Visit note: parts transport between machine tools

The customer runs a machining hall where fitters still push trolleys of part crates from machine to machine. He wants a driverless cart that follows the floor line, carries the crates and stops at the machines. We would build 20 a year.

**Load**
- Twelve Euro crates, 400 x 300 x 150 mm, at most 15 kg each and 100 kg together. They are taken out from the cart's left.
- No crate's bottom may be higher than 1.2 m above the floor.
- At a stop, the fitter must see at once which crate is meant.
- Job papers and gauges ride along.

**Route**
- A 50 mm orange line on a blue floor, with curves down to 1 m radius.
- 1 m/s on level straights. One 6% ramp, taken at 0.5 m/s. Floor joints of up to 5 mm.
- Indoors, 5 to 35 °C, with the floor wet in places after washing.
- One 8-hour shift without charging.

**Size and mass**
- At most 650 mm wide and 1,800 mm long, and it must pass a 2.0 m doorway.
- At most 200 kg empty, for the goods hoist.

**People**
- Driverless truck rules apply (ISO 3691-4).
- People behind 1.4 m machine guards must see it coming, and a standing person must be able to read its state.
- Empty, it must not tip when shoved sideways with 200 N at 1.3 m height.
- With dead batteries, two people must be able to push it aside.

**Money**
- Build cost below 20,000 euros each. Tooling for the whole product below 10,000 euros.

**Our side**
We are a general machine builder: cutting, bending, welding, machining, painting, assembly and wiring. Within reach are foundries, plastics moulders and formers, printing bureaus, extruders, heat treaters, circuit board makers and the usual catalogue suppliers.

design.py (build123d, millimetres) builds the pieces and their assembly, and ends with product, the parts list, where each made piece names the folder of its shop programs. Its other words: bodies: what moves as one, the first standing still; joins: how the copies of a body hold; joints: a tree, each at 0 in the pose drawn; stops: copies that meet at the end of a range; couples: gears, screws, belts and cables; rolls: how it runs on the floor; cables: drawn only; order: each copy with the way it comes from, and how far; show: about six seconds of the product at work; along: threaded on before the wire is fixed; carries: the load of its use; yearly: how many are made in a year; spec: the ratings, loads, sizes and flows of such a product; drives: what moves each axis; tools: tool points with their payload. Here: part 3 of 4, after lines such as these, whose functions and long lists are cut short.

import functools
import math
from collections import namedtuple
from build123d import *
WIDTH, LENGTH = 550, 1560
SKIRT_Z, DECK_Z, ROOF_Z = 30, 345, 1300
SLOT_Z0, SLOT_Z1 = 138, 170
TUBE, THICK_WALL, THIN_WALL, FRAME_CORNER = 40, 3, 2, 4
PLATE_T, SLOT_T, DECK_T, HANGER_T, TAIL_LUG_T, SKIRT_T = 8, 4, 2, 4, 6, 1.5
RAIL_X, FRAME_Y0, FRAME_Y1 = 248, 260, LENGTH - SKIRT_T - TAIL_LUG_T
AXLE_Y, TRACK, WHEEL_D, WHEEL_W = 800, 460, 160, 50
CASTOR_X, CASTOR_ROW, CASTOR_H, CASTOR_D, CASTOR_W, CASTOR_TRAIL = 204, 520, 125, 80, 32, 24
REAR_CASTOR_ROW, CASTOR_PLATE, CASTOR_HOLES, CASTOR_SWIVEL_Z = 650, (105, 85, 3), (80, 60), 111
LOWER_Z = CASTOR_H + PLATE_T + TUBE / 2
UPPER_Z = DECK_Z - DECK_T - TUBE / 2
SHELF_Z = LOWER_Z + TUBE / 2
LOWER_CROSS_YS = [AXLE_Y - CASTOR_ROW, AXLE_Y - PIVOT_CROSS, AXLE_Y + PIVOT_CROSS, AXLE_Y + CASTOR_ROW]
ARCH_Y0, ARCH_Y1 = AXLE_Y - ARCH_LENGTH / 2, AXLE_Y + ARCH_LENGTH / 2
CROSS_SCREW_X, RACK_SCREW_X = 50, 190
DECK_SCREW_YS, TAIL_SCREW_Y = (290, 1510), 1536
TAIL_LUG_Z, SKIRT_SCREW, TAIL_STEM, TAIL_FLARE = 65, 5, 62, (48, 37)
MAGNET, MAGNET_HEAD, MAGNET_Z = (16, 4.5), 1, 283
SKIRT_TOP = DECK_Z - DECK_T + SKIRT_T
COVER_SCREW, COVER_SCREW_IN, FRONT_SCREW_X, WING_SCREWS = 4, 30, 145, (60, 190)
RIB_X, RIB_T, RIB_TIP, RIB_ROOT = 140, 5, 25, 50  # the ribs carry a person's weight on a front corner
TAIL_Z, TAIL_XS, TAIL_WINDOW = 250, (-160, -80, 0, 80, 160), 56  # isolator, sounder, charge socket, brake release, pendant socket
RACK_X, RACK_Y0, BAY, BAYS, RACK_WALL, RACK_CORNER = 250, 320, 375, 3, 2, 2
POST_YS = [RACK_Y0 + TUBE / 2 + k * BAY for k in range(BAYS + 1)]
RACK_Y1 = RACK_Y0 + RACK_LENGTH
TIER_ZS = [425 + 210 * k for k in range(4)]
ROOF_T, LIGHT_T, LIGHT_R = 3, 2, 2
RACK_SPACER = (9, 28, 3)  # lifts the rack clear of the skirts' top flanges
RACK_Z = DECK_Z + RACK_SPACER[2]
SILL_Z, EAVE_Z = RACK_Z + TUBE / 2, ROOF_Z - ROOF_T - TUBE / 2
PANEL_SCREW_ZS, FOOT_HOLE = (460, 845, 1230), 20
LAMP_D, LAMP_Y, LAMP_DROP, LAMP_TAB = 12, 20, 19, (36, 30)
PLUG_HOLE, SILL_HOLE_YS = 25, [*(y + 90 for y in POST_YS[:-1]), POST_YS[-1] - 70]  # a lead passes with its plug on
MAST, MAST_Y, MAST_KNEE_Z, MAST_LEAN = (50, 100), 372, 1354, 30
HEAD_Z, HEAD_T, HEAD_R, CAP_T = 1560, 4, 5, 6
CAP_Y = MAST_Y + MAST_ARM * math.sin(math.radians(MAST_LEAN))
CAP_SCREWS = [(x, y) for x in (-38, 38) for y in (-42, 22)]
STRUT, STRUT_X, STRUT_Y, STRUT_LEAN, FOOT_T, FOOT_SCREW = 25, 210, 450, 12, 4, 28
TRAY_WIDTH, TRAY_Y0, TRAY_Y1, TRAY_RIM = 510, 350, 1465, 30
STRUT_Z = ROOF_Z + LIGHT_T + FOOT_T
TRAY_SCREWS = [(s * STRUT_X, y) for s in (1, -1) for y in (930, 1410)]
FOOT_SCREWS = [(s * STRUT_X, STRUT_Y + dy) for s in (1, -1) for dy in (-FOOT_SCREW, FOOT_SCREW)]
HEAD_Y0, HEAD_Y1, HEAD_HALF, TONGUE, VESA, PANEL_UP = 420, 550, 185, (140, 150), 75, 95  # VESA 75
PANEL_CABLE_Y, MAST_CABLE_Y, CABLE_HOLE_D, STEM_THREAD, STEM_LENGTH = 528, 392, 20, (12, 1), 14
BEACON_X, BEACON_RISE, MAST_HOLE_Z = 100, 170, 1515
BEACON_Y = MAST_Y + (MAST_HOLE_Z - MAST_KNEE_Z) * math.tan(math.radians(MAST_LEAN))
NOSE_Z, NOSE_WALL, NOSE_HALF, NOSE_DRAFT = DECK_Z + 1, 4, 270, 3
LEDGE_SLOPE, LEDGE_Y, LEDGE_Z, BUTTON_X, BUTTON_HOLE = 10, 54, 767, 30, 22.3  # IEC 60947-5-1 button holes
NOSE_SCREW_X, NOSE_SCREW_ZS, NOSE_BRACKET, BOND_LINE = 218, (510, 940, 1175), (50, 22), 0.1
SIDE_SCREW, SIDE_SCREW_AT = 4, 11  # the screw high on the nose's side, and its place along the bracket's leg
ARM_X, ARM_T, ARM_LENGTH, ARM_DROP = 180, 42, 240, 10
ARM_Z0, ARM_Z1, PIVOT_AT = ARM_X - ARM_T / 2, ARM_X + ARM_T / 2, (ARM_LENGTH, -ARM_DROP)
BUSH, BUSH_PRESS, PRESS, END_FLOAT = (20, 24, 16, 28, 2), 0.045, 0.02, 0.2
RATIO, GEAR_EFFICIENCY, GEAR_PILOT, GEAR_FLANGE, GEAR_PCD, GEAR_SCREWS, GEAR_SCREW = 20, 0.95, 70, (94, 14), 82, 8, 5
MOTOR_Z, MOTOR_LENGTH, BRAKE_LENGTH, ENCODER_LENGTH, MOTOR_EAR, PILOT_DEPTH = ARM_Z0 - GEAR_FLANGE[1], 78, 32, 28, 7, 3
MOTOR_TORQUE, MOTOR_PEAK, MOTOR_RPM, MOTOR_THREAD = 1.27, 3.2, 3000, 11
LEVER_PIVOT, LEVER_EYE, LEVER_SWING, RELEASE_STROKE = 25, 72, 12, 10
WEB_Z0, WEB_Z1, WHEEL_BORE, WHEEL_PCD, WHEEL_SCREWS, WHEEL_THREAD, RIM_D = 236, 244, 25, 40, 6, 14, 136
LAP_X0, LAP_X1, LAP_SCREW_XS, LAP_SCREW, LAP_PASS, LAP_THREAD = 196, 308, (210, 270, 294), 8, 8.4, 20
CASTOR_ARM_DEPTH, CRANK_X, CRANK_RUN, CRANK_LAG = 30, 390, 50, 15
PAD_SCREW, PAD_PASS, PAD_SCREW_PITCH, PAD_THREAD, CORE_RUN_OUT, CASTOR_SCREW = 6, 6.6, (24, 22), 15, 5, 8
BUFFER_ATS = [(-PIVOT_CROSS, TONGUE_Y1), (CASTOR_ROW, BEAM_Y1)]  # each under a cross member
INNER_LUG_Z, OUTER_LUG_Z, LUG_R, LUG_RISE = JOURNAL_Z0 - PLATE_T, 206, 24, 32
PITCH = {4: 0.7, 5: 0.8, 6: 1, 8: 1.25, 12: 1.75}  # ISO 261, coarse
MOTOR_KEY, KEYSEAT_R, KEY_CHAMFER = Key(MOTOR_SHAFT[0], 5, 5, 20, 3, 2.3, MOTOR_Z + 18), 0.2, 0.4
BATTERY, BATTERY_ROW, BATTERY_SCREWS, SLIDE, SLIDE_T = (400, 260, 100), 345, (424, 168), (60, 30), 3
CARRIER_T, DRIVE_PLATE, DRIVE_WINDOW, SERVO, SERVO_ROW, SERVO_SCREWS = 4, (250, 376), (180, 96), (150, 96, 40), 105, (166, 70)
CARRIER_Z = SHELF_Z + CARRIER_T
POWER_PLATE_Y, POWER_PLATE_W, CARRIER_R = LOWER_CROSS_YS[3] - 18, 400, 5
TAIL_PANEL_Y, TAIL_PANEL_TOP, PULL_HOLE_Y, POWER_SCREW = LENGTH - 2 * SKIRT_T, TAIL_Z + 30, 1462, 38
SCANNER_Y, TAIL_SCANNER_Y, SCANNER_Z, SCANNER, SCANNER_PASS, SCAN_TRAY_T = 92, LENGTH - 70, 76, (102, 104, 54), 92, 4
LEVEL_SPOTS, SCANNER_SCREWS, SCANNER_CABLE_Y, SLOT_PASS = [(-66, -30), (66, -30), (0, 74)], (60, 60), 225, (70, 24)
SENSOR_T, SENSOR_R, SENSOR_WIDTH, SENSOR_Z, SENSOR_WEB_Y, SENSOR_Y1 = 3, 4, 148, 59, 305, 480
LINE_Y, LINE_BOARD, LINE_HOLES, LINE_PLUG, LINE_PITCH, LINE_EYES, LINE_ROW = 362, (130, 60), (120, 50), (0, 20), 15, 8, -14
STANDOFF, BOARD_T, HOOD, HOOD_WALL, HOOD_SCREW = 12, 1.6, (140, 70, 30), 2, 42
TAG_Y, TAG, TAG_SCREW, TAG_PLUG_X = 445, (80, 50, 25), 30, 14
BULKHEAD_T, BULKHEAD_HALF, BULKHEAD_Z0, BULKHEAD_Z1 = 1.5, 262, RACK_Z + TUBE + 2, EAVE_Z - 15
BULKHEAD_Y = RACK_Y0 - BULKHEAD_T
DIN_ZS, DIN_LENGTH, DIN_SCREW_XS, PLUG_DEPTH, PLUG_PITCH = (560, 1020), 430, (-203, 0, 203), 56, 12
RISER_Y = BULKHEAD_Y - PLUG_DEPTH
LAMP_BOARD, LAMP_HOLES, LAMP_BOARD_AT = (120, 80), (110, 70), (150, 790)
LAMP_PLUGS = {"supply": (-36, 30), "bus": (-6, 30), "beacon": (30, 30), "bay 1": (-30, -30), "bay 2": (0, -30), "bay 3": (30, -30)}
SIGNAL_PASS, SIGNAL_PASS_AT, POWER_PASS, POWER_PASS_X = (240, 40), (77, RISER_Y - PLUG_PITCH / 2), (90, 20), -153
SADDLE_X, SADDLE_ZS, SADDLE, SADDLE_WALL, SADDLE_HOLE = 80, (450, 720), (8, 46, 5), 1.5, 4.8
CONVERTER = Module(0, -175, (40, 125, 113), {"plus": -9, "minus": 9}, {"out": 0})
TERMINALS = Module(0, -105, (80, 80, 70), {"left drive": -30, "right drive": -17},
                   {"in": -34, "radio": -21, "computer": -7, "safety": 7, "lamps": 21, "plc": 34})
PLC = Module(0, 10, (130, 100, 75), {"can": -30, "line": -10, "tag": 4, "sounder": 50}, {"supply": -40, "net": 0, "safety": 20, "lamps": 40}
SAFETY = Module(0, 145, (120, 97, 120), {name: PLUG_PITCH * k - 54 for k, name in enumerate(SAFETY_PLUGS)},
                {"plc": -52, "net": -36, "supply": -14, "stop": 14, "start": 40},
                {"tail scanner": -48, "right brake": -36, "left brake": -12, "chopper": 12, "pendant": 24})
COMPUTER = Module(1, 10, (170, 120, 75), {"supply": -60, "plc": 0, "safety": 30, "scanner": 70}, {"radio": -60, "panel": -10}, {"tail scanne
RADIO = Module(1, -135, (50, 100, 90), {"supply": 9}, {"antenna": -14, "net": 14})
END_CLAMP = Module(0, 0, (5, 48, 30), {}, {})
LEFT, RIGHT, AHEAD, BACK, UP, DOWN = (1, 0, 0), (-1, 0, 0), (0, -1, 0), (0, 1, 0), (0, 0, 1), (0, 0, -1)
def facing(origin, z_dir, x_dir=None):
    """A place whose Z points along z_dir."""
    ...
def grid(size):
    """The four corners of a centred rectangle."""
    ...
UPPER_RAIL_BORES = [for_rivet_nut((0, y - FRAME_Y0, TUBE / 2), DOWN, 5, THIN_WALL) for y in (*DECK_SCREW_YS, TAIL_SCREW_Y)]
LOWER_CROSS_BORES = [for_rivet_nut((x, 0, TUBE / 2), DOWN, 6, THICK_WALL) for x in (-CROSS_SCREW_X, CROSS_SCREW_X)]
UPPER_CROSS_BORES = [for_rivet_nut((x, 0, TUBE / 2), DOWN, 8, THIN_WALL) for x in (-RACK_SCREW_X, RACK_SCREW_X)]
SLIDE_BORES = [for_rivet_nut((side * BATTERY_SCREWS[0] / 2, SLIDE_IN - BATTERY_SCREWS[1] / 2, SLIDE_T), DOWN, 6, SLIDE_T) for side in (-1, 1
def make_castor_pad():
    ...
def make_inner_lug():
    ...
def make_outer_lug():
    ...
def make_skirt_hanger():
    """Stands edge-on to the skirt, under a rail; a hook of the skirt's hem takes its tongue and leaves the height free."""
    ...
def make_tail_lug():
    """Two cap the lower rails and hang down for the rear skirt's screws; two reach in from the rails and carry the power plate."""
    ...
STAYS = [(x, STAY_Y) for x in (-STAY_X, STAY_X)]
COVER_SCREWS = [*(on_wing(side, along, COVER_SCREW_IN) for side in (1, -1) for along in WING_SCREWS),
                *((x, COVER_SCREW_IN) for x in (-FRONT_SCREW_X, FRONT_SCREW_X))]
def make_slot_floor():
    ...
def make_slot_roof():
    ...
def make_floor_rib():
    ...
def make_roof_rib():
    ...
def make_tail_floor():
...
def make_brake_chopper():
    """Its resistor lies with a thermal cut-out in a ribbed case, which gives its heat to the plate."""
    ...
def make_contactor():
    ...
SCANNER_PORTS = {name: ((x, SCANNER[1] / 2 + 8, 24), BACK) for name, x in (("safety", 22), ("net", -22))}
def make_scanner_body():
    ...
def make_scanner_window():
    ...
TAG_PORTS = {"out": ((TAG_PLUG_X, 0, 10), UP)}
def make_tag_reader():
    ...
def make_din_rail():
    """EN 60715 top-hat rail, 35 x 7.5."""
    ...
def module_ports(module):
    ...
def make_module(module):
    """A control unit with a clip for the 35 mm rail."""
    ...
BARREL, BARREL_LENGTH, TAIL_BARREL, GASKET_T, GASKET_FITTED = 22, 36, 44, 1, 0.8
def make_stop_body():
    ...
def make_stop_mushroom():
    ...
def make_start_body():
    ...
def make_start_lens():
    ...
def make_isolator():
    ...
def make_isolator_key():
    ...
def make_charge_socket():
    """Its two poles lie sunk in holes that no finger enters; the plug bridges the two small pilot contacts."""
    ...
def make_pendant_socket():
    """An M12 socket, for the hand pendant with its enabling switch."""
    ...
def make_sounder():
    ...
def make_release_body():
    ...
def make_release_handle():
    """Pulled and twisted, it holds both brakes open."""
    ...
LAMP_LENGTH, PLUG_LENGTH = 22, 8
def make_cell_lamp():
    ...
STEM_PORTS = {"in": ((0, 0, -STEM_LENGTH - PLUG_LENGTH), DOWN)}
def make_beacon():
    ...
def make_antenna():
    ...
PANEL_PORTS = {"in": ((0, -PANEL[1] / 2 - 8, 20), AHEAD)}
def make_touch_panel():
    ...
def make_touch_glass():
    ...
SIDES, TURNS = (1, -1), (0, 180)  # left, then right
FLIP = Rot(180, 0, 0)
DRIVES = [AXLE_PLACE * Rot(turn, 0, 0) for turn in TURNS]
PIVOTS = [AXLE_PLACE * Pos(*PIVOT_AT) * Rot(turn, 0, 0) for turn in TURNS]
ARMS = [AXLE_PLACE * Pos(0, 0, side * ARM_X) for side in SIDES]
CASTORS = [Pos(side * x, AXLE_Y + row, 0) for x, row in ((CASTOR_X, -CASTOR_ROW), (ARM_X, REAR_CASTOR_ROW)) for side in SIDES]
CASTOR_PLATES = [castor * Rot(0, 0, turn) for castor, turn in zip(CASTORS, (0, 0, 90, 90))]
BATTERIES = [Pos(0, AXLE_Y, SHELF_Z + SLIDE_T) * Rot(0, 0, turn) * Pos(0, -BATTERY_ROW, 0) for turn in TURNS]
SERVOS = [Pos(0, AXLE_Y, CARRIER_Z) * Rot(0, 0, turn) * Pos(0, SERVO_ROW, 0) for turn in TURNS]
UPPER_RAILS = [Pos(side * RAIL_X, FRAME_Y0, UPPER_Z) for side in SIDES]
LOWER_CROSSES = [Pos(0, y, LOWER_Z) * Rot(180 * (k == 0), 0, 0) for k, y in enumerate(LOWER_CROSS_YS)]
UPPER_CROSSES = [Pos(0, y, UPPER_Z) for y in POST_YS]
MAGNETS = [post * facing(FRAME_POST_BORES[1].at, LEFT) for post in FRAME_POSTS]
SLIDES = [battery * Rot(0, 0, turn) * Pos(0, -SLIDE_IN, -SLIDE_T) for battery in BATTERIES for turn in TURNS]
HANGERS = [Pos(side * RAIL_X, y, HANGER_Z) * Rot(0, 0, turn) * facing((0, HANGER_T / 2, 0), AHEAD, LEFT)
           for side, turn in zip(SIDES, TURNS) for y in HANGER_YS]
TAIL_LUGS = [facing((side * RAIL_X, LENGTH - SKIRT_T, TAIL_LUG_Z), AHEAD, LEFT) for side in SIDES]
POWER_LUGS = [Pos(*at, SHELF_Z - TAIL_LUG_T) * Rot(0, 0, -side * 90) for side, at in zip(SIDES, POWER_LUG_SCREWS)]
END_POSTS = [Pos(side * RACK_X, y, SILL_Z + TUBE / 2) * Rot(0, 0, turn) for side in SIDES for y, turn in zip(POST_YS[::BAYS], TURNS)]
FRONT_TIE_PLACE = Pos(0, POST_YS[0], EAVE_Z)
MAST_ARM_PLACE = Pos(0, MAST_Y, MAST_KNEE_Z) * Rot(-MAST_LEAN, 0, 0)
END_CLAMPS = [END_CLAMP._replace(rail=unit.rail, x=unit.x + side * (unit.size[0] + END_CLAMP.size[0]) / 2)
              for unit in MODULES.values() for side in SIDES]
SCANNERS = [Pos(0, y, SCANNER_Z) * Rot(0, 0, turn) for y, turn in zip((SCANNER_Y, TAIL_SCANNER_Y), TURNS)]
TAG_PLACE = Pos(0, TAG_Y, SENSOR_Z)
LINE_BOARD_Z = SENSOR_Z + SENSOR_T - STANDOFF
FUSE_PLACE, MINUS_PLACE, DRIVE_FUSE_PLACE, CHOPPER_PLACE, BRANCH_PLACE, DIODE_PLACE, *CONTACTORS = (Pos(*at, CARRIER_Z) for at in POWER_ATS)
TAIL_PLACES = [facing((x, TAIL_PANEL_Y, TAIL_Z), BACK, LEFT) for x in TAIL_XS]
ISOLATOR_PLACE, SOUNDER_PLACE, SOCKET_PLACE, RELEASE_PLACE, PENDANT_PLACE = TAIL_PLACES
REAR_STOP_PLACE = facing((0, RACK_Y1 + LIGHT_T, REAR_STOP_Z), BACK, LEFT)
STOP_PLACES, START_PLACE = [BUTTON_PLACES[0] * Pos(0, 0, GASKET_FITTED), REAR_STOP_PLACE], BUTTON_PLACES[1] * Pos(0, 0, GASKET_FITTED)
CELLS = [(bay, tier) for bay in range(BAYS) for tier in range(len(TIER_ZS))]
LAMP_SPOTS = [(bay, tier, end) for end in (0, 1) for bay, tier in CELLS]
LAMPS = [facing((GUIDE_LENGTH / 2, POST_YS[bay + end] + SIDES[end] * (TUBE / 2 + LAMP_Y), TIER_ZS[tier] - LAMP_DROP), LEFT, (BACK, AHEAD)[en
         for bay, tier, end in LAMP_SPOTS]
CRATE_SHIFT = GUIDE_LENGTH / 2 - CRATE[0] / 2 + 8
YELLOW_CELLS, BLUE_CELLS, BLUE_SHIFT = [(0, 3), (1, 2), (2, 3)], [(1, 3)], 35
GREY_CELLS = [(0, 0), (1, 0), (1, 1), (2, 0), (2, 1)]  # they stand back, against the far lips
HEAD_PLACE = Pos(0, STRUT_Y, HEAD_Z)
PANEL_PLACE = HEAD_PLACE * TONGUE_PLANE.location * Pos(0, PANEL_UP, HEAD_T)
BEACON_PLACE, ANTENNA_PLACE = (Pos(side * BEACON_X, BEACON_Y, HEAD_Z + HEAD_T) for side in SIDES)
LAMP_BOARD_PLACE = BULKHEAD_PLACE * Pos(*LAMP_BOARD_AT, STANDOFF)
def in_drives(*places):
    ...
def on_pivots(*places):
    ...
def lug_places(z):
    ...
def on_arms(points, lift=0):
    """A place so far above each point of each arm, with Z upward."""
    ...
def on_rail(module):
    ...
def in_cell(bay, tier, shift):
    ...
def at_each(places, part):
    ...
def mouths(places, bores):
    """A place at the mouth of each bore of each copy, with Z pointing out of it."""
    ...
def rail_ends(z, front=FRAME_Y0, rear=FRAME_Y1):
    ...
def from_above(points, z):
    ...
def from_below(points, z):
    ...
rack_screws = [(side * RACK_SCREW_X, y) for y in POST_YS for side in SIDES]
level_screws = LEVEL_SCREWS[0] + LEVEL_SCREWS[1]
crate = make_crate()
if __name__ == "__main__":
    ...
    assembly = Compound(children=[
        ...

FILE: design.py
        *at_each([castor * Pos(0, 0, CASTOR_H) * Rot(0, 0, turn) for castor, turn in zip(CASTORS, TURNS)], make_castor_pad()),  # Castor pad
        *at_each(lug_places(INNER_LUG_Z), make_inner_lug()),  # Inner lug
        *at_each(lug_places(OUTER_LUG_Z), make_outer_lug()),  # Outer lug
        *at_each(HANGERS, make_skirt_hanger()),  # Skirt hanger
        *at_each(TAIL_LUGS + POWER_LUGS, make_tail_lug()),  # Tail lug
        Pos(0, 0, SLOT_Z0) * make_slot_floor(),  # Slot floor-1
        Pos(0, 0, SLOT_Z1 - SLOT_T) * make_slot_roof(),  # Slot roof-1
        *at_each([facing((side * RIB_X + RIB_T / 2, FRAME_Y0, SLOT_Z0), RIGHT, BACK) for side in SIDES], make_floor_rib()),  # Floor rib
        *at_each([facing((side * RIB_X - RIB_T / 2, FRAME_Y0, SLOT_Z1), LEFT, BACK) for side in SIDES], make_roof_rib()),  # Roof rib
        Pos(0, 0, SLOT_Z0) * make_tail_floor(),  # Tail floor-1
        *at_each(from_above([(0, SCANNER_CABLE_Y)], SLOT_Z0) + from_above([(0, SCANNER_CABLE_Y)], SLOT_Z1 - SLOT_T),
                 make_grommet(*SLOT_PASS, SLOT_T)),  # Slot grommet
        *at_each(mouths(UPPER_CROSSES, UPPER_CROSS_BORES), make_rivet_nut(8)),  # Rivet nut
        *at_each(mouths(LOWER_CROSSES, LOWER_CROSS_BORES) + mouths(SLIDES, SLIDE_BORES), make_rivet_nut(6)),  # Carrier rivet nut
        *at_each(mouths(UPPER_RAILS, UPPER_RAIL_BORES) + mouths(END_POSTS, END_POST_BORES), make_rivet_nut(5)),  # Panel rivet nut
        *at_each(MAGNETS, make_rivet_nut(4, MAGNET_HEAD)),  # Post rivet nut
        *at_each([place * Pos(0, 0, MAGNET_HEAD) for place in MAGNETS], make_pot_magnet()),  # Skirt magnet
        *at_each(rail_ends(LOWER_Z, rear=ARCH_Y0) + rail_ends(LOWER_Z, front=ARCH_Y1)[:2], make_tube_plug(THICK_WALL)),  # Rail plug
        *at_each(rail_ends(UPPER_Z) + [facing((x, RACK_Y0, z), AHEAD) for x, z in ((-RACK_X, SILL_Z), (RACK_X, EAVE_Z), (-RACK_X, EAVE_Z))],
                 make_tube_plug(THIN_WALL)),  # Tube plug
        Pos(0, 0, DECK_Z - DECK_T) * make_deck(),  # Deck-1
        *at_each(from_above([(side * RAIL_X, y) for side in SIDES for y in DECK_SCREW_YS], DECK_Z), make_button_screw(5, 12)),  # Deck screw
        Pos(*SIGNAL_PASS_AT, DECK_Z - DECK_T) * make_grommet(*SIGNAL_PASS, DECK_T),  # Signal grommet-1
        Pos(POWER_PASS_X, RISER_Y, DECK_Z - DECK_T) * make_grommet(*POWER_PASS, DECK_T),  # Power grommet-1

        *at_each(CASTOR_PLATES, make_castor_plate()),  # Castor plate
        *at_each(CASTORS, make_castor_fork()),  # Castor fork
        *at_each([castor * facing((0, CASTOR_TRAIL, CASTOR_D / 2), LEFT) for castor in CASTORS], make_castor_wheel()),  # Castor wheel
        *at_each([plate * place for plate in CASTOR_PLATES for place in from_below(grid(CASTOR_HOLES), CASTOR_H - CASTOR_PLATE[2])],
                 make_cap_screw(8, 12)),  # Castor screw

        *at_each(ARMS, make_swing_arm()),  # Swing arm
        *at_each(ARMS, make_castor_arm()),  # Castor arm
        *at_each(on_arms(LAP_SCREWS, CASTOR_ARM_DEPTH), make_ring(8.4, 16, 1.6)),  # Lap washer
        *at_each(on_arms(LAP_SCREWS, CASTOR_ARM_DEPTH + 1.6), make_cap_screw(LAP_SCREW, 50)),  # Lap screw
        *at_each([castor * Pos(0, 0, CASTOR_H) for castor in CASTORS[2:]], make_arm_pad()),  # Arm pad
        *at_each(on_arms(PAD_SCREWS, PLATE_T), make_cap_screw(PAD_SCREW, 20)),  # Pad screw
        *at_each(on_arms(BUFFER_ATS), make_arm_buffer()),  # Arm buffer
        *at_each(DRIVES, make_gearbox_housing()),  # Gearbox housing
        *at_each(DRIVES, make_gearbox_input()),  # Gearbox input
        *at_each(DRIVES, make_gearbox_output()),  # Gearbox output
        *at_each(in_drives(*from_above(GEAR_HOLES, ARM_Z1)), make_cap_screw(GEAR_SCREW, 50)),  # Gearbox screw
        *at_each(DRIVES, make_motor_stator()),  # Motor stator
        *at_each(DRIVES, make_motor_rotor()),  # Motor rotor
        *at_each(DRIVES, make_motor_brake()),  # Motor brake
        *at_each(DRIVES, make_brake_lever()),  # Brake lever
        *at_each(DRIVES, make_motor_encoder()),  # Motor encoder
        *at_each(in_drives(*from_below(MOTOR_SCREWS, MOTOR_Z - MOTOR_EAR)), make_cap_screw(5, 16)),  # Motor screw
        *at_each(in_drives(key_place(MOTOR_KEY)), make_key(MOTOR_KEY)),  # Motor key
        *at_each(DRIVES, make_wheel_rim()),  # Wheel rim
        *at_each(DRIVES, make_wheel_tread()),  # Wheel tread
        *at_each(in_drives(*from_above(WHEEL_HOLES, WEB_Z1)), make_cap_screw(6, 18)),  # Wheel screw
        *at_each(on_pivots(Pos(0, 0, ARM_Z0) * FLIP, Pos(0, 0, ARM_Z1)), make_flanged_sleeve(BUSH[0], BUSH[1] + BUSH_PRESS, *BUSH[2:])),  # Pivot bush
        *at_each(PIVOTS, make_pivot_pin()),  # Pivot pin
        *at_each(on_pivots(Pos(0, 0, INNER_LUG_Z) * FLIP), make_ring(13, 24, 2.5)),  # Pivot washer
        *at_each(on_pivots(Pos(0, 0, INNER_LUG_Z - 2.5) * FLIP), make_nut(12, 18, 10.8, 3.6)),  # Pivot nut

        *at_each([scanner * Pos(0, 0, -SCAN_TRAY_T) for scanner in SCANNERS], make_scanner_tray()),  # Scanner tray
        *at_each(SCANNERS, make_scanner_body()),  # Scanner body

        *at_each(SCANNERS, make_scanner_window()),  # Scanner window
        *at_each([scanner * place for scanner in SCANNERS for place in from_below(grid(SCANNER_SCREWS), -SCAN_TRAY_T)],
                 make_cap_screw(5, 12)),  # Scanner screw
        *at_each(from_above(level_screws, SLOT_Z0 + SLOT_T), make_hex_bolt(6, 80)),  # Levelling screw
        *at_each(from_below(level_screws, SLOT_Z0) + from_above(level_screws, SCANNER_Z) + from_below(level_screws, SCANNER_Z - SCAN_TRAY_T),
                 make_nut(6, 10, 5.2)),  # Levelling nut
        Pos(0, SENSOR_WEB_Y, SENSOR_Z) * make_sensor_bracket(),  # Sensor bracket-1
        *at_each(from_below([(side * CROSS_SCREW_X, LOWER_CROSS_YS[0]) for side in SIDES], LOWER_Z - TUBE / 2 - SENSOR_T),
                 make_cap_screw(6, 16)),  # Bracket screw
        *at_each(from_above(HOOD_SCREWS + TAG_SCREWS, SENSOR_Z + SENSOR_T), make_clinch_nut(4)),  # Sensor clinch nut
        Pos(0, LINE_Y, LINE_BOARD_Z) * Rot(0, 180, 0) * make_line_board(),  # Line sensor board-1
        Pos(0, LINE_Y, SENSOR_Z) * make_sensor_hood(),  # Sensor hood-1
        *at_each(from_below(HOOD_SCREWS, SENSOR_Z - 4), make_cap_screw(4, 10)),  # Hood screw
        TAG_PLACE * make_tag_reader(),  # Tag reader-1
        *at_each(from_below(TAG_SCREWS, SENSOR_Z - TAG[2]), make_cap_screw(4, 30)),  # Reader screw
        *at_each(from_below(LINE_SCREWS, SENSOR_Z + SENSOR_T) + [BULKHEAD_PLACE * Pos(*p) for p in LAMP_BOARD_SCREWS],
                 make_ring(3, 4.2, STANDOFF)),  # Board standoff
        *at_each(from_below(LINE_SCREWS, LINE_BOARD_Z - BOARD_T) + [BULKHEAD_PLACE * Pos(*p, STANDOFF + BOARD_T) for p in LAMP_BOARD_SCREWS],
                 make_cap_screw(3, 8)),  # Board screw

        *at_each(BATTERIES, make_battery()),  # Battery
        *at_each([battery * place for battery in BATTERIES for place in from_above(grid(BATTERY_SCREWS), 3)], make_cap_screw(6, 16)),  # Battery screw
        Pos(0, AXLE_Y, SHELF_Z) * make_drive_plate(),  # Drive plate-1
        Pos(0, POWER_PLATE_Y, SHELF_Z) * make_power_plate(),  # Power plate-1
        *at_each(from_above([(side * CROSS_SCREW_X, y) for y in LOWER_CROSS_YS[1:] for side in SIDES], CARRIER_Z),
                 make_cap_screw(6, 16)),  # Plate screw
        *at_each(from_above(POWER_LUG_SCREWS, CARRIER_Z), make_cap_screw(SKIRT_SCREW, 10)),  # Lug screw
        *at_each(SERVOS, make_servo_drive()),  # Servo drive
        FUSE_PLACE * make_stud_block(FUSE_PORTS),  # Main fuse-1
        BRANCH_PLACE * make_stud_block(BRANCH_PORTS),  # Branch fuses-1
        MINUS_PLACE * make_stud_block(MINUS_PORTS),  # Minus block-1
        DRIVE_FUSE_PLACE * make_stud_block(DRIVE_FUSE_PORTS),  # Drive fuses-1
        DIODE_PLACE * make_stud_block(DIODE_PORTS),  # Charge diode-1
        CHOPPER_PLACE * make_brake_chopper(),  # Brake chopper-1
        *at_each(CONTACTORS, make_contactor()),  # Contactor
        Pos(*PULL_HOLE, SHELF_Z) * make_grommet(CABLE_HOLE_D, CABLE_HOLE_D, CARRIER_T),  # Plate grommet-1
        *at_each(from_above([(x, AXLE_Y + y) for x, y in SERVO_SPOTS] + POWER_SPOTS, CARRIER_Z + 4), make_cap_screw(4, 8)),  # Unit screw

        Pos(0, 0, SKIRT_Z) * make_lower_cover(),  # Lower cover-1
        Pos(0, 0, SLOT_Z1) * make_upper_cover(),  # Upper cover-1
        *at_each(from_above(STAYS, SLOT_Z0 + SLOT_T), make_ring(COVER_SCREW, 8, SLOT_Z1 - SLOT_Z0 - 2 * SLOT_T)),  # Slot stay
        *at_each(from_below(STAYS, SLOT_Z0) + from_above(STAYS, SLOT_Z1), make_button_screw(4, 12)),  # Stay screw
        *at_each(from_below(COVER_SCREWS, SLOT_Z0 - SKIRT_T) + from_above(COVER_SCREWS, SLOT_Z1 + SKIRT_T), make_button_screw(4, 6)),  # Cover screw
        Pos(WIDTH / 2, SKIRT_Y, SKIRT_Z) * make_left_skirt(),  # Left skirt-1
        Pos(-WIDTH / 2, SKIRT_Y, SKIRT_Z) * make_right_skirt(),  # Right skirt-1
        Pos(0, LENGTH, SKIRT_Z) * make_rear_skirt(),  # Rear skirt-1
        *at_each([lug * Pos(0, 0, -SKIRT_T) * FLIP for lug in TAIL_LUGS], make_button_screw(SKIRT_SCREW, 8)),  # Skirt screw
        *at_each(from_above([(side * RAIL_X, TAIL_SCREW_Y) for side in SIDES], SKIRT_TOP), make_button_screw(5, 12)),  # Tail screw
        ISOLATOR_PLACE * make_isolator(),  # Isolator-1
        ISOLATOR_PLACE * make_isolator_key(),  # Isolator key-1
        SOCKET_PLACE * make_charge_socket(),  # Charge socket-1
        SOUNDER_PLACE * make_sounder(),  # Sounder-1
        RELEASE_PLACE * make_release_body(),  # Release body-1
        RELEASE_PLACE * make_release_handle(),  # Release handle-1
        PENDANT_PLACE * make_pendant_socket(),  # Pendant socket-1

        Pos(RACK_X, RACK_Y0, SILL_Z) * make_cable_sill(),  # Cable sill-1
        *at_each([Pos(-RACK_X, RACK_Y0, SILL_Z), *(Pos(side * RACK_X, RACK_Y0, EAVE_Z) for side in SIDES)], make_long_tube()),  # Long tube
        *at_each(END_POSTS, make_end_post()),  # End post
        *at_each([Pos(side * RACK_X, y, SILL_Z + TUBE / 2) * Rot(0, 0, turn) for side, turn in zip(SIDES, TURNS) for y in POST_YS[1:-1]],
                 make_middle_post()),  # Middle post
        *at_each([Pos(0, y, SILL_Z) for y in POST_YS], make_foot_tie()),  # Foot tie
        FRONT_TIE_PLACE * make_front_tie(),  # Front tie-1
        *at_each([Pos(0, y, EAVE_Z) for y in POST_YS[1:]], make_roof_tie()),  # Roof tie
        *at_each([in_cell(*cell, 0) * Rot(0, 0, turn) * Pos(0, (TUBE - BAY) / 2, -LIGHT_T) for cell in CELLS for turn in TURNS],
                 make_crate_guide()),  # Crate guide
        *at_each([lamp * Pos(0, 0, -LIGHT_T) for lamp in LAMPS], make_lamp_tab()),  # Lamp tab
        *at_each(LAMPS, make_cell_lamp()),  # Cell lamp
        *at_each([lamp * Pos(0, 0, -LIGHT_T) * FLIP for lamp in LAMPS], make_nut(LAMP_D, 15, 3)),  # Lamp nut
        *at_each([place * FLIP for place in mouths([Pos(RACK_X, RACK_Y0, SILL_Z)], SILL_BORES) + mouths([FRONT_TIE_PLACE], FRONT_TIE_BORES)
                   + mouths([MAST_ARM_PLACE], MAST_BORES)], make_grommet(PLUG_HOLE, PLUG_HOLE, RACK_WALL)),  # Sill grommet
        facing((RACK_X, RACK_Y0, SILL_Z), AHEAD) * make_tube_plug(RACK_WALL, 26),  # Sill bush-1
        Pos(0, RACK_Y0, ROOF_Z - ROOF_T) * make_roof(),  # Roof-1
        Pos(0, MAST_CABLE_Y, ROOF_Z - ROOF_T) * make_grommet(PLUG_HOLE, PLUG_HOLE, ROOF_T),  # Roof grommet-1
        Pos(LINE_PLUG[0], LINE_Y + LINE_PLUG[1], SENSOR_Z) * make_grommet(CABLE_HOLE_D, CABLE_HOLE_D, SENSOR_T),  # Cable grommet-1
        Pos(0, PANEL_CABLE_Y, HEAD_Z) * make_grommet(CABLE_HOLE_D, CABLE_HOLE_D, HEAD_T),  # Head grommet-1
        Pos(0, MAST_Y, ROOF_Z) * make_mast_stub(),  # Mast stub-1
        MAST_ARM_PLACE * make_mast_arm(),  # Mast arm-1
        Pos(0, CAP_Y, HEAD_Z - CAP_T) * make_mast_cap(),  # Mast cap-1
        *at_each(from_above(rack_screws, DECK_Z), make_ring(*RACK_SPACER)),  # Rack spacer
        *at_each(from_above(rack_screws, RACK_Z + RACK_WALL), make_ring(8.4, 16, 1.6)),  # Rack washer
        *at_each(from_above(rack_screws, RACK_Z + RACK_WALL + 1.6), make_cap_screw(8, 25)),  # Rack screw
        *at_each(from_above(rack_screws, RACK_Z + TUBE), make_hole_plug()),  # Hole plug
        facing((0, RACK_Y1 + LIGHT_T, DECK_Z), AHEAD, LEFT) * make_end_panel(),  # End panel-1
        *at_each([facing((side * RACK_X, y, z), way) for y, way in ((BULKHEAD_Y, AHEAD), (RACK_Y1 + LIGHT_T, BACK)) for side in SIDES
                  for z in PANEL_SCREW_ZS], make_button_screw(5, 12)),  # Panel screw
        *at_each([in_cell(*cell, CRATE_SHIFT) for cell in YELLOW_CELLS], crate),  # Yellow crate
        *at_each([in_cell(*cell, BLUE_SHIFT) for cell in BLUE_CELLS], crate),  # Blue crate
        *at_each([in_cell(*cell, -CRATE_SHIFT) for cell in GREY_CELLS], crate),  # Grey crate

        Pos(0, TRAY_Y0, ROOF_Z) * make_tray(),  # Tray-1
        *at_each(from_above(TRAY_SCREWS, ROOF_Z + LIGHT_T), make_button_screw(5, 8)),  # Tray screw
        *at_each(from_above(FOOT_SCREWS, STRUT_Z), make_button_screw(5, 12)),  # Roof screw
        *at_each([Pos(side * STRUT_X, STRUT_Y, STRUT_Z - FOOT_T) for side in SIDES], make_strut_foot()),  # Strut foot
        *at_each([Pos(side * STRUT_X, STRUT_Y, STRUT_Z) * Rot(0, 0, side * 90) * Rot(-STRUT_LEAN, 0, 0) for side in SIDES], make_strut()),  # Strut
        HEAD_PLACE * make_head_plate(),  # Head plate-1
        *at_each(from_above([(x, CAP_Y + y) for x, y in CAP_SCREWS], HEAD_Z + HEAD_T), make_button_screw(5, 10)),  # Head screw
        PANEL_PLACE * make_touch_panel(),  # Touch panel-1
        PANEL_PLACE * make_touch_glass(),  # Touch glass-1
        *at_each([PANEL_PLACE * place for place in from_below(grid((VESA, VESA)), -HEAD_T)], make_button_screw(4, 10)),  # VESA screw
        BEACON_PLACE * make_beacon(),  # Beacon-1
        ANTENNA_PLACE * make_antenna(),  # Antenna-1
        *at_each([place * Pos(0, 0, -HEAD_T) * FLIP for place in (BEACON_PLACE, ANTENNA_PLACE)], make_nut(STEM_THREAD[0], 15, 3)),  # Stem nut

        BULKHEAD_PLACE * make_bulkhead(),  # Bulkhead-1
        *at_each(from_below(TRAY_SCREWS + FOOT_SCREWS, ROOF_Z - ROOF_T) + [BULKHEAD_PLACE * place for place in from_below(DIN_SCREWS, 0)]
                 + [place * Pos(0, 0, LIGHT_T) for place in NOSE_BRACKETS], make_clinch_nut(5)),  # Clinch nut
        *at_each([BULKHEAD_PLACE * Pos(0, z, BULKHEAD_T) for z in DIN_ZS], make_din_rail()),  # DIN rail
        *at_each([BULKHEAD_PLACE * place for place in from_above(DIN_SCREWS, BULKHEAD_T + 1)], make_button_screw(5, 6)),  # Rail screw
        on_rail(CONVERTER) * make_module(CONVERTER),  # Converter-1
        on_rail(TERMINALS) * make_module(TERMINALS),  # Fuse terminals-1
        on_rail(PLC) * make_module(PLC),  # PLC-1
        on_rail(SAFETY) * make_module(SAFETY),  # Safety controller-1
        on_rail(COMPUTER) * make_module(COMPUTER),  # Computer-1
        on_rail(RADIO) * make_module(RADIO),  # Radio-1
        *at_each([on_rail(clamp) for clamp in END_CLAMPS], make_module(END_CLAMP)),  # End clamp
        LAMP_BOARD_PLACE * make_lamp_board(),  # Lamp board-1
        *at_each([BULKHEAD_PLACE * Pos(SADDLE_X, z, BULKHEAD_T) for z in SADDLE_ZS], make_cable_saddle()),  # Cable saddle

        Pos(0, 0, NOSE_Z) * make_nose(),  # Nose-1
        *at_each(NOSE_BRACKETS, make_nose_bracket()),  # Nose bracket
        *at_each([place * FLIP * Pos(0, 0, NOSE_WALL + BOND_LINE + LIGHT_T) for place in SIDE_SCREWS],
                 make_clinch_nut(SIDE_SCREW)),  # Side clinch nut
        *at_each(SIDE_SCREWS, make_button_screw(SIDE_SCREW, 10)),  # Side screw
        *at_each([place * FLIP * Pos(0, 0, BULKHEAD_T) for place in NOSE_BRACKETS], make_ring(5.3, 15, 1.2)),  # Nose washer
        *at_each([place * FLIP * Pos(0, 0, BULKHEAD_T + 1.2) for place in NOSE_BRACKETS], make_button_screw(5, 8)),  # Nose screw
        *at_each([place * Pos(0, 0, (GASKET_FITTED - GASKET_T) / 2) for place in BUTTON_PLACES], make_ring(BARREL, 30, GASKET_T)),  # Button gasket
        *at_each(STOP_PLACES, make_stop_body()),  # Stop button
        *at_each(STOP_PLACES, make_stop_mushroom()),  # Stop mushroom
        START_PLACE * make_start_body(),  # Start button-1
        START_PLACE * make_start_lens(),  # Start lens-1
        *at_each([place * Pos(0, 0, -t) * FLIP for places, t in ((BUTTON_PLACES, NOSE_WALL), ([REAR_STOP_PLACE], LIGHT_T), (TAIL_PLACES, CARRIER_T))
                  for place in places], make_nut(BARREL, 26, 4)),  # Button nut
    ])


# ================================================================ cables
def port(place, at, way, body="frame"):
    """Where a cable leaves a unit, and which way."""
    start = (place * Pos(at)).position
    return body, start, (place * Pos(Vector(at) + Vector(way))).position - start


def cable(d, colour, start, *moves, end, bend=4):
    """A cable from one port to another. Each move changes some of x, y, z; corners are rounded to so many diameters."""
    corners = [start[1]]
    for move in moves:
        corners.append(Vector(*(move.get(axis, value) for axis, value in zip("xyz", corners[-1]))))
    lead_in = end[1] + end[2] * (corners[-1] - end[1]).dot(end[2])
    corners += [lead_in] * ((lead_in - corners[-1]).length > 0.5) + [end[1]]
    through = [[start[0], start[1], start[2]]]
    for a, b, c in zip(corners, corners[1:], corners[2:]):
        arrive, leave = (b - a).normalized(), (c - b).normalized()
        cut = max(bend * d * math.tan(math.radians(arrive.get_angle(leave) / 2)), d)
        through += [["frame", b - arrive * cut, arrive], ["frame", b + leave * cut, leave]]
    through.append([end[0], end[1], -end[2]])
    return {"d": d, "finish": f"{colour} rubber",
            "through": [[body, [round(v, 2) for v in at], [round(v, 4) for v in way]] for body, at, way in through]}


def plug(module, name):
    return port(on_rail(module), *module_ports(module)[name])


def battery(k, name):
    return port(BATTERIES[k], *BATTERY_PORTS[name])


def servo(k, name):
    return port(SERVOS[k], *SERVO_PORTS[name])


def contactor(k, name):
    return port(CONTACTORS[k], *CONTACTOR_PORTS[name])


def branch(name):
    return port(BRANCH_PLACE, *BRANCH_PORTS[name])


def minus(name):
    return port(MINUS_PLACE, *MINUS_PORTS[name])


def drive_fuse(name):
    return port(DRIVE_FUSE_PLACE, *DRIVE_FUSE_PORTS[name])


def motor(k, name):
    return port(DRIVES[k], *MOTOR_PORTS[name], f"{NAMES[k]} arm")


def board_plug(name):
    return port(LAMP_BOARD_PLACE, (*LAMP_PLUGS[name], BOARD_T + 1), UP)


def tail_plug(place, x, up=0, body="frame"):
    return port(place, (x, -up, -TAIL_BARREL), DOWN, body)


def scanner(k, name):
    return port(SCANNERS[k], *SCANNER_PORTS[name])


def chopper(name):
    return port(CHOPPER_PLACE, *CHOPPER_PORTS[name])


def lamp_lead(bay, tier, end, up):
    return port(LAMPS[LAMP_SPOTS.index((bay, tier, end))], (0, SIDES[end] * up, -LAMP_LENGTH - PLUG_LENGTH), DOWN)


def to_post(bay, end):
    """From a lamp to the inner face of its post, where the string rises."""
    return dict(x=RACK_X - 38), dict(y=POST_YS[bay + end] + 6 * SIDES[end])


def arm_loop(y):
    """Forward, up and back over the motor to y: the slack for the arm's travel."""
    return dict(y=AXLE_Y - 86), dict(z=WHEEL_D / 2 + 60), dict(y=y)


def pull_cable(k):
    """From a brake's lever through its anchor, aft under the frame, and up to the handle. Wire and sheath are drawn as one"""
    side, x = SIDES[k], PULL_HOLE[0] + 3 * SIDES[k]
    sheath = cable(5, "black", port(DRIVES[k], (LEVER_EYE, 0, ANCHOR_Z), UP, f"{NAMES[k]} arm"), dict(x=side * 125), dict(y=940),
                   dict(x=side * 95, y=AXLE_Y + ARM_LENGTH), dict(y=1100), dict(x=x, y=1340), dict(y=PULL_HOLE_Y),
                   end=tail_plug(RELEASE_PLACE, 3 * side, body="release"), bend=9)
    body, at, way = port(DRIVES[k], (LEVER_EYE, 0, LEVER_Z + 2.5), UP, f"{NAMES[k]} lever")
    return sheath | {"through": [[body, [round(v, 2) for v in at], [round(v, 4) for v in way]], *sheath["through"]]}


def through_sill(k):
    """Through the bush in the front end of the left sill, along it, and out through its k-th grommet."""
    return dict(z=SILL_Z + 7 - 4.5 * k), dict(x=RACK_X - 7 + 4.5 * k, y=RACK_Y0 - 32), dict(y=SILL_HOLE_YS[k]), dict(x=RACK_X - 48)


def up_mast(side):
    """Through the front tie and the roof, up the mast, and out of its side under the head plate."""
    return (dict(z=EAVE_Z - 50), dict(x=side * 7), dict(z=EAVE_Z), dict(y=MAST_CABLE_Y), dict(z=MAST_KNEE_Z - 14), dict(y=BEACON_Y, z=MAST_HOLE_Z))


def nose_loop(x, y):
    """A loop that hangs down in the nose, so that the nose can be set aside before its buttons are unplugged."""
    return dict(y=LEDGE_Y + 16, z=676), dict(z=DECK_Z + 70), dict(y=y), dict(z=680), dict(x=x)


NAMES, TOP_TIER = ("left", "right"), len(TIER_ZS) - 1
LOW_LANE, MID_LANE, HIGH_LANE = 283, 290, 297  # heights between the batteries and the upper cross members
GAP_Y, REAR_GAP_Y = LOWER_CROSS_YS[0] + 34, LOWER_CROSS_YS[3] - 30  # between each end cross member and its battery
BRAKE_LANE = 268  # height at which the brakes' cables cross the drive bay

# Supply rails
#   51.2 V (58.4 V on charge): two 25.6 V 40 Ah packs in series, 22 A rated and 56 A peak, on 10 mm2 wire: main fuse 63 A, isolator,
#     two contactors in series, the drive fuses. Each servo drive has its own 20 A fuse and its own pair of 4 mm2 leads, and every return
#     has its own stud on the minus block. Neither pole touches the frame, and under 60 V the metal needs no earth.
#   Braking: the packs take the energy back. If they are full or cut off, the chopper on the drives' side of the contactors holds the bus
#     at 62 V: 770 W, against 140 J and 280 W from a laden stop. It has a 5 A time-lag fuse of its own among the drive fuses, on 2.5 mm2: a
#     stop puts 28 A2s through it, and a switch that fails short 10 A without end. Its cut-out opens at 80 C and makes an emergency stop.
#   Charging, 20 A on 4 mm2: from the socket through the diode and a 25 A branch fuse to the main fuse. The diode keeps the socket dead,
#     and lets a flat battery be charged with the isolator off.
#   24 V, 10 A: the converter, fed on 2.5 mm2 from behind the isolator through a 10 A branch fuse; then through the fuse terminals to
#     safety controller, PLC, computer, radio, lamp board and the logic of both drives, which so stay on CAN and keep their count in any stop.
#     The brakes get their 24 V only through the safety controller's outputs.
#   5 V: made on each of the two boards for its own chips.
# Loads and inputs
#   Each motor (11 A rated, 28 A peak) and its encoder: its servo drive, by two cables of their own.
#   Each brake (24 V, 0.4 A): a tested two-pole output of the safety controller, which breaks both leads. No drive can hold a brake open.
#   Each encoder's second output: the safety controller. It picks the scanners' fields by speed, direction and curve, and watches the braking
#     ramp of 1 m/s2; if a wheel leaves the ramp, or locks, torque goes off and both brakes fall in, and standstill counts only 2 s later.
#     It allows 1 m/s straight ahead, with a field 1 m long, and 0.3 m/s in reverse and at the cart's rim in curves. Ramps are taken at 0.5 m/s.
#   Each drive's quick-stop and safe torque inputs: the safety controller, by one cable, with no computer in between.
#   Front scanner, and in reverse the tail's, two channels each into the safety controller: a protective stop. The drives brake to rest, then
#     torque goes off and the brakes fall in. The contactors stay closed, and 2 s after the field is clear the cart sounds and goes on by itself.
#     No scanner sees the flanks. So stations lie on straights, the front field in a curve takes in the 250 mm that the tail will sweep, a cart
#     that has stopped in a curve waits for the start button, and it reverses by itself only straight back.
#   Pendant socket, two channels: the safety controller. The cart turns on the spot, or tighter than 800 mm, only while the enabling switch
#     of a pendant is held.
#   Both stop buttons, two channels each, and the chopper's cut-out: an emergency stop. As a protective stop, and both contactors open; only
#     the start button resets it, and only if their mirror contacts, which are read back through the coil cables, have followed.
#   The socket's pilot contacts and the brake release's switch: the safety controller. With a plug in, or the handle out, torque stays off.
#   Line sensor, tag reader, sounder, the safety controller's state, and the CAN chain of batteries and drives: the PLC.
#   Cell lamps (one string a bay) and beacon: the lamp board, which the PLC commands over RS-485.
#   Touch panel, radio, PLC, safety controller and both scanners: the computer.
# A cable of several cores is drawn as one, and the ties that hold the cables to the tie strips and posts are left out
cables = [
    cable(7, "red", battery(0, "plus"), end=battery(1, "minus")),
    cable(7, "red", battery(1, "plus"), dict(y=AXLE_Y + 165), dict(x=-180, z=LOW_LANE), end=port(FUSE_PLACE, *FUSE_PORTS["in"])),
    cable(7, "black", battery(0, "minus"), dict(y=AXLE_Y - 120), dict(x=-100, y=AXLE_Y - 40, z=LOW_LANE), dict(y=1290), end=minus("battery")),
    cable(7, "red", port(FUSE_PLACE, *FUSE_PORTS["out"]), dict(z=TAIL_Z + 10), dict(x=TAIL_XS[0] - 5, y=1470, z=TAIL_Z),
          end=tail_plug(ISOLATOR_PLACE, -5)),
    cable(7, "red", tail_plug(ISOLATOR_PLACE, 5), dict(y=1480), dict(x=-90, y=1450, z=275), end=contactor(0, "in")),
    cable(7, "red", contactor(0, "out"), dict(z=272), end=contactor(1, "in")),
    cable(7, "red", contactor(1, "out"), dict(z=272), dict(x=150, y=1375), end=drive_fuse("in")),
    cable(5, "red", drive_fuse("left"), dict(z=MID_LANE), dict(y=1100), end=servo(0, "plus")),
    cable(5, "red", drive_fuse("right"), dict(z=LOW_LANE), dict(x=85, y=1250), dict(y=AXLE_Y - 70), end=servo(1, "plus")),
    cable(5, "black", minus("left"), dict(z=LOW_LANE - 1), dict(y=1200), end=servo(0, "minus")),
    cable(5, "black", minus("right"), dict(z=LOW_LANE - 1), dict(x=-85, y=1200), dict(y=AXLE_Y - 70), end=servo(1, "minus")),
    cable(4, "red", drive_fuse("chopper"), dict(z=236), end=chopper("plus")),
    cable(4, "black", chopper("minus"), dict(z=236), dict(x=130, y=1382), dict(x=20), end=minus("chopper")),
    cable(4, "yellow", plug(SAFETY, "chopper"), dict(z=LOW_LANE), dict(y=1300), end=chopper("cut-out")),
    cable(5, "red", tail_plug(SOCKET_PLACE, -5), dict(y=1480), end=port(DIODE_PLACE, *DIODE_PORTS["in"])),
    cable(5, "red", port(DIODE_PLACE, *DIODE_PORTS["out"]), dict(z=238), end=branch("charge in")),
    cable(5, "red", branch("charge out"), dict(z=238), end=port(FUSE_PLACE, *FUSE_PORTS["charge"])),
    cable(5, "black", tail_plug(SOCKET_PLACE, 5), dict(y=1420), end=minus("charge")),
    cable(4, "red", contactor(0, "tap"), dict(z=260), end=branch("control in")),
    cable(4, "red", branch("control out"), dict(z=HIGH_LANE), dict(x=CONVERTER.x - 9, y=1380), end=plug(CONVERTER, "plus")),

    cable(4, "black", minus("converter"), dict(z=HIGH_LANE + 1), dict(x=CONVERTER.x + 9, y=1300), end=plug(CONVERTER, "minus")),
    *[cable(d, colour, motor(k, name), *arm_loop(AXLE_Y + side * 18), end=servo(k, name))
      for k, side in enumerate(SIDES) for name, d, colour in (("power", 7, "orange"), ("encoder", 6, "green"))],
    *[cable(4, "black", motor(k, "brake"), *arm_loop(AXLE_Y - 30 * k), dict(z=BRAKE_LANE), dict(x=SAFETY.x + SAFETY.second[f"{name} brake"]),
            dict(y=AXLE_Y - 100), dict(y=AXLE_Y - 160, z=LOW_LANE), end=plug(SAFETY, f"{name} brake")) for k, name in enumerate(NAMES)],
    cable(5, "yellow", motor(0, "speed"), *arm_loop(AXLE_Y), dict(z=MID_LANE), dict(x=SAFETY.x + SAFETY.below["left speed"]),
          end=plug(SAFETY, "left speed")),
    cable(5, "yellow", motor(1, "speed"), *arm_loop(AXLE_Y), dict(z=MID_LANE), dict(x=SAFETY.x + SAFETY.below["right speed"], y=AXLE_Y - 80),
          end=plug(SAFETY, "right speed")),
    *[pull_cable(k) for k in range(len(SIDES))],
    cable(4, "red", plug(TERMINALS, "right drive"), dict(z=MID_LANE), dict(y=AXLE_Y - 100), end=servo(1, "logic")),
    cable(4, "red", plug(TERMINALS, "left drive"), dict(z=MID_LANE), dict(y=AXLE_Y + 40), end=servo(0, "logic")),
    cable(5, "yellow", plug(SAFETY, "right drive"), dict(z=MID_LANE), dict(y=AXLE_Y - 180), end=servo(1, "sto")),
    cable(5, "yellow", plug(SAFETY, "left drive"), dict(z=MID_LANE), dict(y=AXLE_Y + 80), end=servo(0, "sto")),
    cable(4, "yellow", plug(SAFETY, "first contactor"), dict(z=MID_LANE), dict(y=1300), end=contactor(0, "coil")),
    cable(4, "yellow", plug(SAFETY, "second contactor"), dict(z=MID_LANE), dict(y=1340), end=contactor(1, "coil")),
    cable(4, "yellow", plug(SAFETY, "pilot"), dict(z=HIGH_LANE), dict(y=1380), dict(x=TAIL_XS[2], y=1450), dict(y=1490, z=TAIL_Z + 7),
          end=tail_plug(SOCKET_PLACE, 0, 7)),
    cable(4, "yellow", plug(SAFETY, "release"), dict(z=HIGH_LANE), dict(y=1400), dict(x=TAIL_XS[3], y=1450), dict(y=1490, z=TAIL_Z + 7),
          end=tail_plug(RELEASE_PLACE, 0, 7)),
    cable(4, "yellow", plug(SAFETY, "pendant"), dict(z=LOW_LANE), dict(y=1450), dict(x=TAIL_XS[4], y=1490, z=TAIL_Z),
          end=tail_plug(PENDANT_PLACE, 0)),
    cable(5, "violet", plug(PLC, "can"), dict(z=LOW_LANE), dict(y=AXLE_Y - 178), end=battery(0, "can in")),
    cable(5, "violet", battery(0, "can out"), dict(y=AXLE_Y - 178), dict(z=LOW_LANE - 4), end=servo(1, "can in")),
    cable(5, "violet", servo(1, "can out"), dict(z=250), dict(x=0, y=AXLE_Y), end=servo(0, "can in")),
    cable(5, "violet", servo(0, "can out"), dict(z=LOW_LANE - 4), dict(x=40, y=AXLE_Y + 120), dict(x=20, y=AXLE_Y + 178),
          end=battery(1, "can in")),
    cable(4, "grey", plug(PLC, "sounder"), dict(z=HIGH_LANE + 2), dict(y=1340), dict(x=TAIL_XS[1], y=1450), dict(y=1490, z=TAIL_Z),
          end=tail_plug(SOUNDER_PLACE, 0)),
    cable(5, "grey", port(Location(), (LINE_PLUG[0], LINE_Y + LINE_PLUG[1], LINE_BOARD_Z + 1), UP), dict(z=90), dict(y=GAP_Y), dict(z=200),
          end=plug(PLC, "line")),
    cable(5, "grey", port(TAG_PLACE, *TAG_PORTS["out"]), dict(z=100), dict(y=GAP_Y), dict(z=200), end=plug(PLC, "tag")),
    cable(5, "yellow", scanner(0, "safety"), dict(y=SCANNER_CABLE_Y), dict(z=215), end=plug(SAFETY, "scanner")),
    cable(5, "green", scanner(0, "net"), dict(y=SCANNER_CABLE_Y), dict(z=240), end=plug(COMPUTER, "scanner")),
    cable(5, "yellow", plug(SAFETY, "tail scanner"), dict(z=LOW_LANE), dict(y=REAR_GAP_Y), dict(z=114), dict(x=-22, y=1385, z=100),
          end=scanner(1, "safety")),
    cable(5, "green", plug(COMPUTER, "tail scanner"), dict(z=420), dict(x=72, z=380), dict(z=HIGH_LANE), dict(y=1150), dict(x=80, y=1230),
          dict(y=REAR_GAP_Y), dict(z=100), dict(x=22, y=1385), end=scanner(1, "net")),
    cable(4, "red", plug(CONVERTER, "out"), dict(z=655), end=plug(TERMINALS, "in")),
    cable(4, "red", plug(TERMINALS, "radio"), end=plug(RADIO, "supply")),
    cable(4, "red", plug(TERMINALS, "computer"), dict(z=900), end=plug(COMPUTER, "supply")),
    cable(4, "red", plug(TERMINALS, "plc"), dict(z=645), end=plug(PLC, "supply")),
    cable(4, "red", plug(TERMINALS, "safety"), dict(z=700), dict(x=-60, y=235), dict(x=100), end=plug(SAFETY, "supply")),
    cable(4, "red", plug(TERMINALS, "lamps"), dict(z=LAMP_BOARD_AT[1] + 30), dict(x=-40, y=235), end=board_plug("supply")),
    cable(4, "grey", plug(PLC, "lamps"), dict(z=LAMP_BOARD_AT[1] + 10), dict(x=100, y=220), end=board_plug("bus")),
    cable(4, "yellow", plug(SAFETY, "plc"), dict(z=660), dict(y=226), dict(x=60), end=plug(PLC, "safety")),
    cable(5, "green", plug(PLC, "net"), end=plug(COMPUTER, "plc")),
    cable(5, "green", plug(SAFETY, "net"), dict(z=720), dict(x=100, y=245, z=780), dict(z=840), dict(x=80, y=232, z=870),
          dict(x=COMPUTER.x + COMPUTER.below["safety"], y=RISER_Y, z=920), end=plug(COMPUTER, "safety")),
    cable(5, "green", plug(RADIO, "net"), dict(z=1120), end=plug(COMPUTER, "radio")),
    cable(5, "yellow", port(STOP_PLACES[0], (0, 0, -BARREL_LENGTH), DOWN), *nose_loop(SAFETY.x + 14, 170), end=plug(SAFETY, "stop")),
    cable(5, "grey", port(START_PLACE, (0, 0, -BARREL_LENGTH), DOWN), *nose_loop(SAFETY.x + 40, 140), end=plug(SAFETY, "start")),
    cable(4, "yellow", plug(SAFETY, "rear stop"), *through_sill(BAYS), dict(z=SILL_Z + 38), dict(y=RACK_Y1 - 22), dict(x=0),
          end=port(REAR_STOP_PLACE, (0, BARREL / 2, -22 - LIGHT_T), BACK)),
    *[cable(3, "black", board_plug(f"bay {bay + 1}"), dict(y=BULKHEAD_Y - 37 - 4 * bay), dict(x=SADDLE_X), *through_sill(bay),
            end=lamp_lead(bay, 0, 0, -2)) for bay in range(BAYS)],
    *[cable(3, "black", lamp_lead(bay, tier - 1, end, 2), *to_post(bay, end), dict(z=TIER_ZS[tier] - LAMP_DROP - 2),
            end=lamp_lead(bay, tier, end, -2)) for bay, tier, end in LAMP_SPOTS if tier],
    *[cable(3, "black", lamp_lead(bay, TOP_TIER, 0, 2), *to_post(bay, 0), dict(z=EAVE_Z - TUBE / 2 - 3), to_post(bay, 1)[1],
            dict(z=TIER_ZS[TOP_TIER] - LAMP_DROP + 2), end=lamp_lead(bay, TOP_TIER, 1, 2)) for bay in range(BAYS)],
    cable(4, "black", board_plug("beacon"), dict(y=RISER_Y), *up_mast(1), dict(x=BEACON_X), end=port(BEACON_PLACE, *STEM_PORTS["in"])),
    cable(4, "black", plug(RADIO, "antenna"), *up_mast(-1), dict(x=-BEACON_X), end=port(ANTENNA_PLACE, *STEM_PORTS["in"])),
    cable(7, "black", plug(COMPUTER, "panel"), dict(z=EAVE_Z), dict(y=MAST_CABLE_Y), dict(z=MAST_KNEE_Z - 28.6),
          end=port(PANEL_PLACE, *PANEL_PORTS["in"])),
]


# ================================================================ product
GREY, BLACK = "#98979f paint", "#1b1b1e paint"
S235, DC01, AL_TUBE, AL_SHEET, AL_BLOCK = "mild steel S235", "steel DC01", "aluminium 6063-T6", "aluminium 5052-H32", "aluminium 6061-T6"
MADE = [
    (S235, BLACK, ["Lower rail", "Arch rail", "Front rail", "Upper rail", "Lower cross", "Upper cross", "Frame post", "Battery slide", "Castor pad",
                   "Inner lug", "Outer lug", "Skirt hanger", "Tail lug", "Tie strip", "Slot floor", "Slot roof", "Tail floor",
                   "Floor rib", "Roof rib"]),
    (S235, "zinc steel", ["Scanner tray", "Arm pad"]),
    (DC01, GREY, ["Deck", "Lower cover", "Upper cover", "Left skirt", "Right skirt", "Rear skirt", "Bulkhead"]),
    (AL_TUBE, GREY, ["Cable sill", "Long tube", "End post", "Middle post", "Foot tie", "Front tie", "Roof tie", "Mast stub", "Mast arm"]),
    (AL_SHEET, GREY, ["Crate guide", "Lamp tab", "Roof", "Mast cap", "End panel"]),
    (AL_TUBE, BLACK, ["Strut"]),
    (AL_SHEET, BLACK, ["Tray", "Strut foot", "Head plate"]),
    (AL_SHEET, "aluminium", ["Drive plate", "Power plate", "Sensor bracket", "Nose bracket"]),
    (AL_BLOCK, "aluminium", ["Swing arm", "Castor arm"]),
    ("case-hardening steel 16MnCr5", "steel", ["Pivot pin"]),
    ("PA12", "black plastic", ["Sensor hood"]),
    ("ABS", GREY, ["Nose"]),
    ("FR4", "green", ["Line sensor board", "Lamp board"]),
]
STANDARD = {
    "ISO4762 M3x8": ["Board screw"], "ISO4762 M4x8": ["Unit screw"], "ISO4762 M4x10": ["Hood screw"], "ISO4762 M4x30": ["Reader screw"],
    "ISO4762 M5x10": ["Lug screw"], "ISO4762 M5x12": ["Scanner screw"], "ISO4762 M5x16": ["Motor screw"], "ISO4762 M5x50": ["Gearbox screw"],
    "ISO4762 M6x16": ["Battery screw", "Bracket screw", "Plate screw"], "ISO4762 M6x18": ["Wheel screw"], "ISO4762 M6x20": ["Pad screw"],
    "ISO4762 M8x12": ["Castor screw"], "ISO4762 M8x25": ["Rack screw"], "ISO4762 M8x50": ["Lap screw"],
    "ISO7380 M4x6": ["Cover screw"], "ISO7380 M4x10": ["VESA screw", "Side screw"], "ISO7380 M4x12": ["Stay screw"], "ISO7380 M5x6": ["Rail screw"],
    "ISO7380 M5x8": ["Skirt screw", "Tray screw", "Nose screw"], "ISO7380 M5x10": ["Head screw"],
    "ISO7380 M5x12": ["Deck screw", "Tail screw", "Panel screw", "Roof screw"],
    "ISO4017 M6x80": ["Levelling screw"], "ISO4032 M6": ["Levelling nut"],
    "ISO7040 M12": ["Pivot nut"], "ISO7089 M8": ["Rack washer", "Lap washer"], "ISO7089 M12": ["Pivot washer"],
    "CLINCH M4": ["Sensor clinch nut", "Side clinch nut"], "CLINCH M5": ["Clinch nut"], "STANDOFF M3x12": ["Board standoff"],
}


def bought(name, finish, material, grams=None, threads=(), **more):
    return {"bought": name, "finish": finish, "material": material, **({"grams": grams} if grams else {}),
            **({"threads": list(threads)} if threads else {}), **more}


def thread(male, d, pitch, z0, z1, at=(0, 0)):
    return {"male": male, "d": d, "pitch": pitch, "from": [*at, z0], "to": [*at, z1]}


MOTOR = "brushless servo motor 48 V 400 W 3000 rpm, 60 flange, with 24 V spring brake, hand release and two-output safety encoder"
GEARBOX = "planetary wheel gearbox 20:1 for a 60 motor flange, 50 N m, 80 N m peak, 3500 N wheel load, sealed and greased for life"
RELEASE = "twin pull cable with twist-lock T-handle and switch, 22 mm mounting"
WHEEL, CASTOR = "polyurethane drive wheel 160 x 50, 400 kg", "swivel castor 80 x 32, polyurethane, 150 kg, plate 105 x 85"
STOP, START = "emergency stop button 22 mm, pull to release, two break contacts 24 V 3 A", "lit green push button 22 mm, 24 V"
LASER, TOUCH, EURO = "safety laser scanner 270 degrees, 24 V 4 W", "touch panel 8 inch, 24 V 8 W, VESA 75", "Euro crate 400 x 300 x 150"
ISOLATOR = "battery isolator switch 100 A 60 V, 22 mm mounting"
BARREL_THREAD = [thread(True, BARREL, 1, 0, -20)]
UNITS = {
    "Motor stator": bought(MOTOR, BLACK, "aluminium", 950),
    "Motor rotor": bought(MOTOR, "steel", "steel", 400),
    "Motor brake": bought(MOTOR, "steel", "steel", 450),
    "Brake lever": bought(MOTOR, "zinc steel", "steel", 20),
    "Motor encoder": bought(MOTOR, "black plastic", "PA6", 100),
    "Gearbox housing": bought(GEARBOX, "blackened steel", "steel", 1250,
                              [*(thread(False, GEAR_SCREW, PITCH[GEAR_SCREW], ARM_Z0, MOTOR_Z, at) for at in GEAR_HOLES),
                               *(thread(False, 5, PITCH[5], MOTOR_Z, MOTOR_Z + MOTOR_THREAD, at) for at in MOTOR_SCREWS)]),
    "Gearbox input": bought(GEARBOX, "steel", "steel", 100),
    "Gearbox output": bought(GEARBOX, "steel", "steel", 750, [thread(False, 6, PITCH[6], WEB_Z0, WEB_Z0 - WHEEL_THREAD, at) for at in WHEEL_HOLES]),
    "Wheel rim": bought(WHEEL, "aluminium", "aluminium", 620),
    "Wheel tread": bought(WHEEL, "#d8c13a plastic", "TPU", 330),  # cast polyurethane
    "Castor plate": bought(CASTOR, "zinc steel", "steel", 420),
    "Castor fork": bought(CASTOR, "zinc steel", "steel", 360),
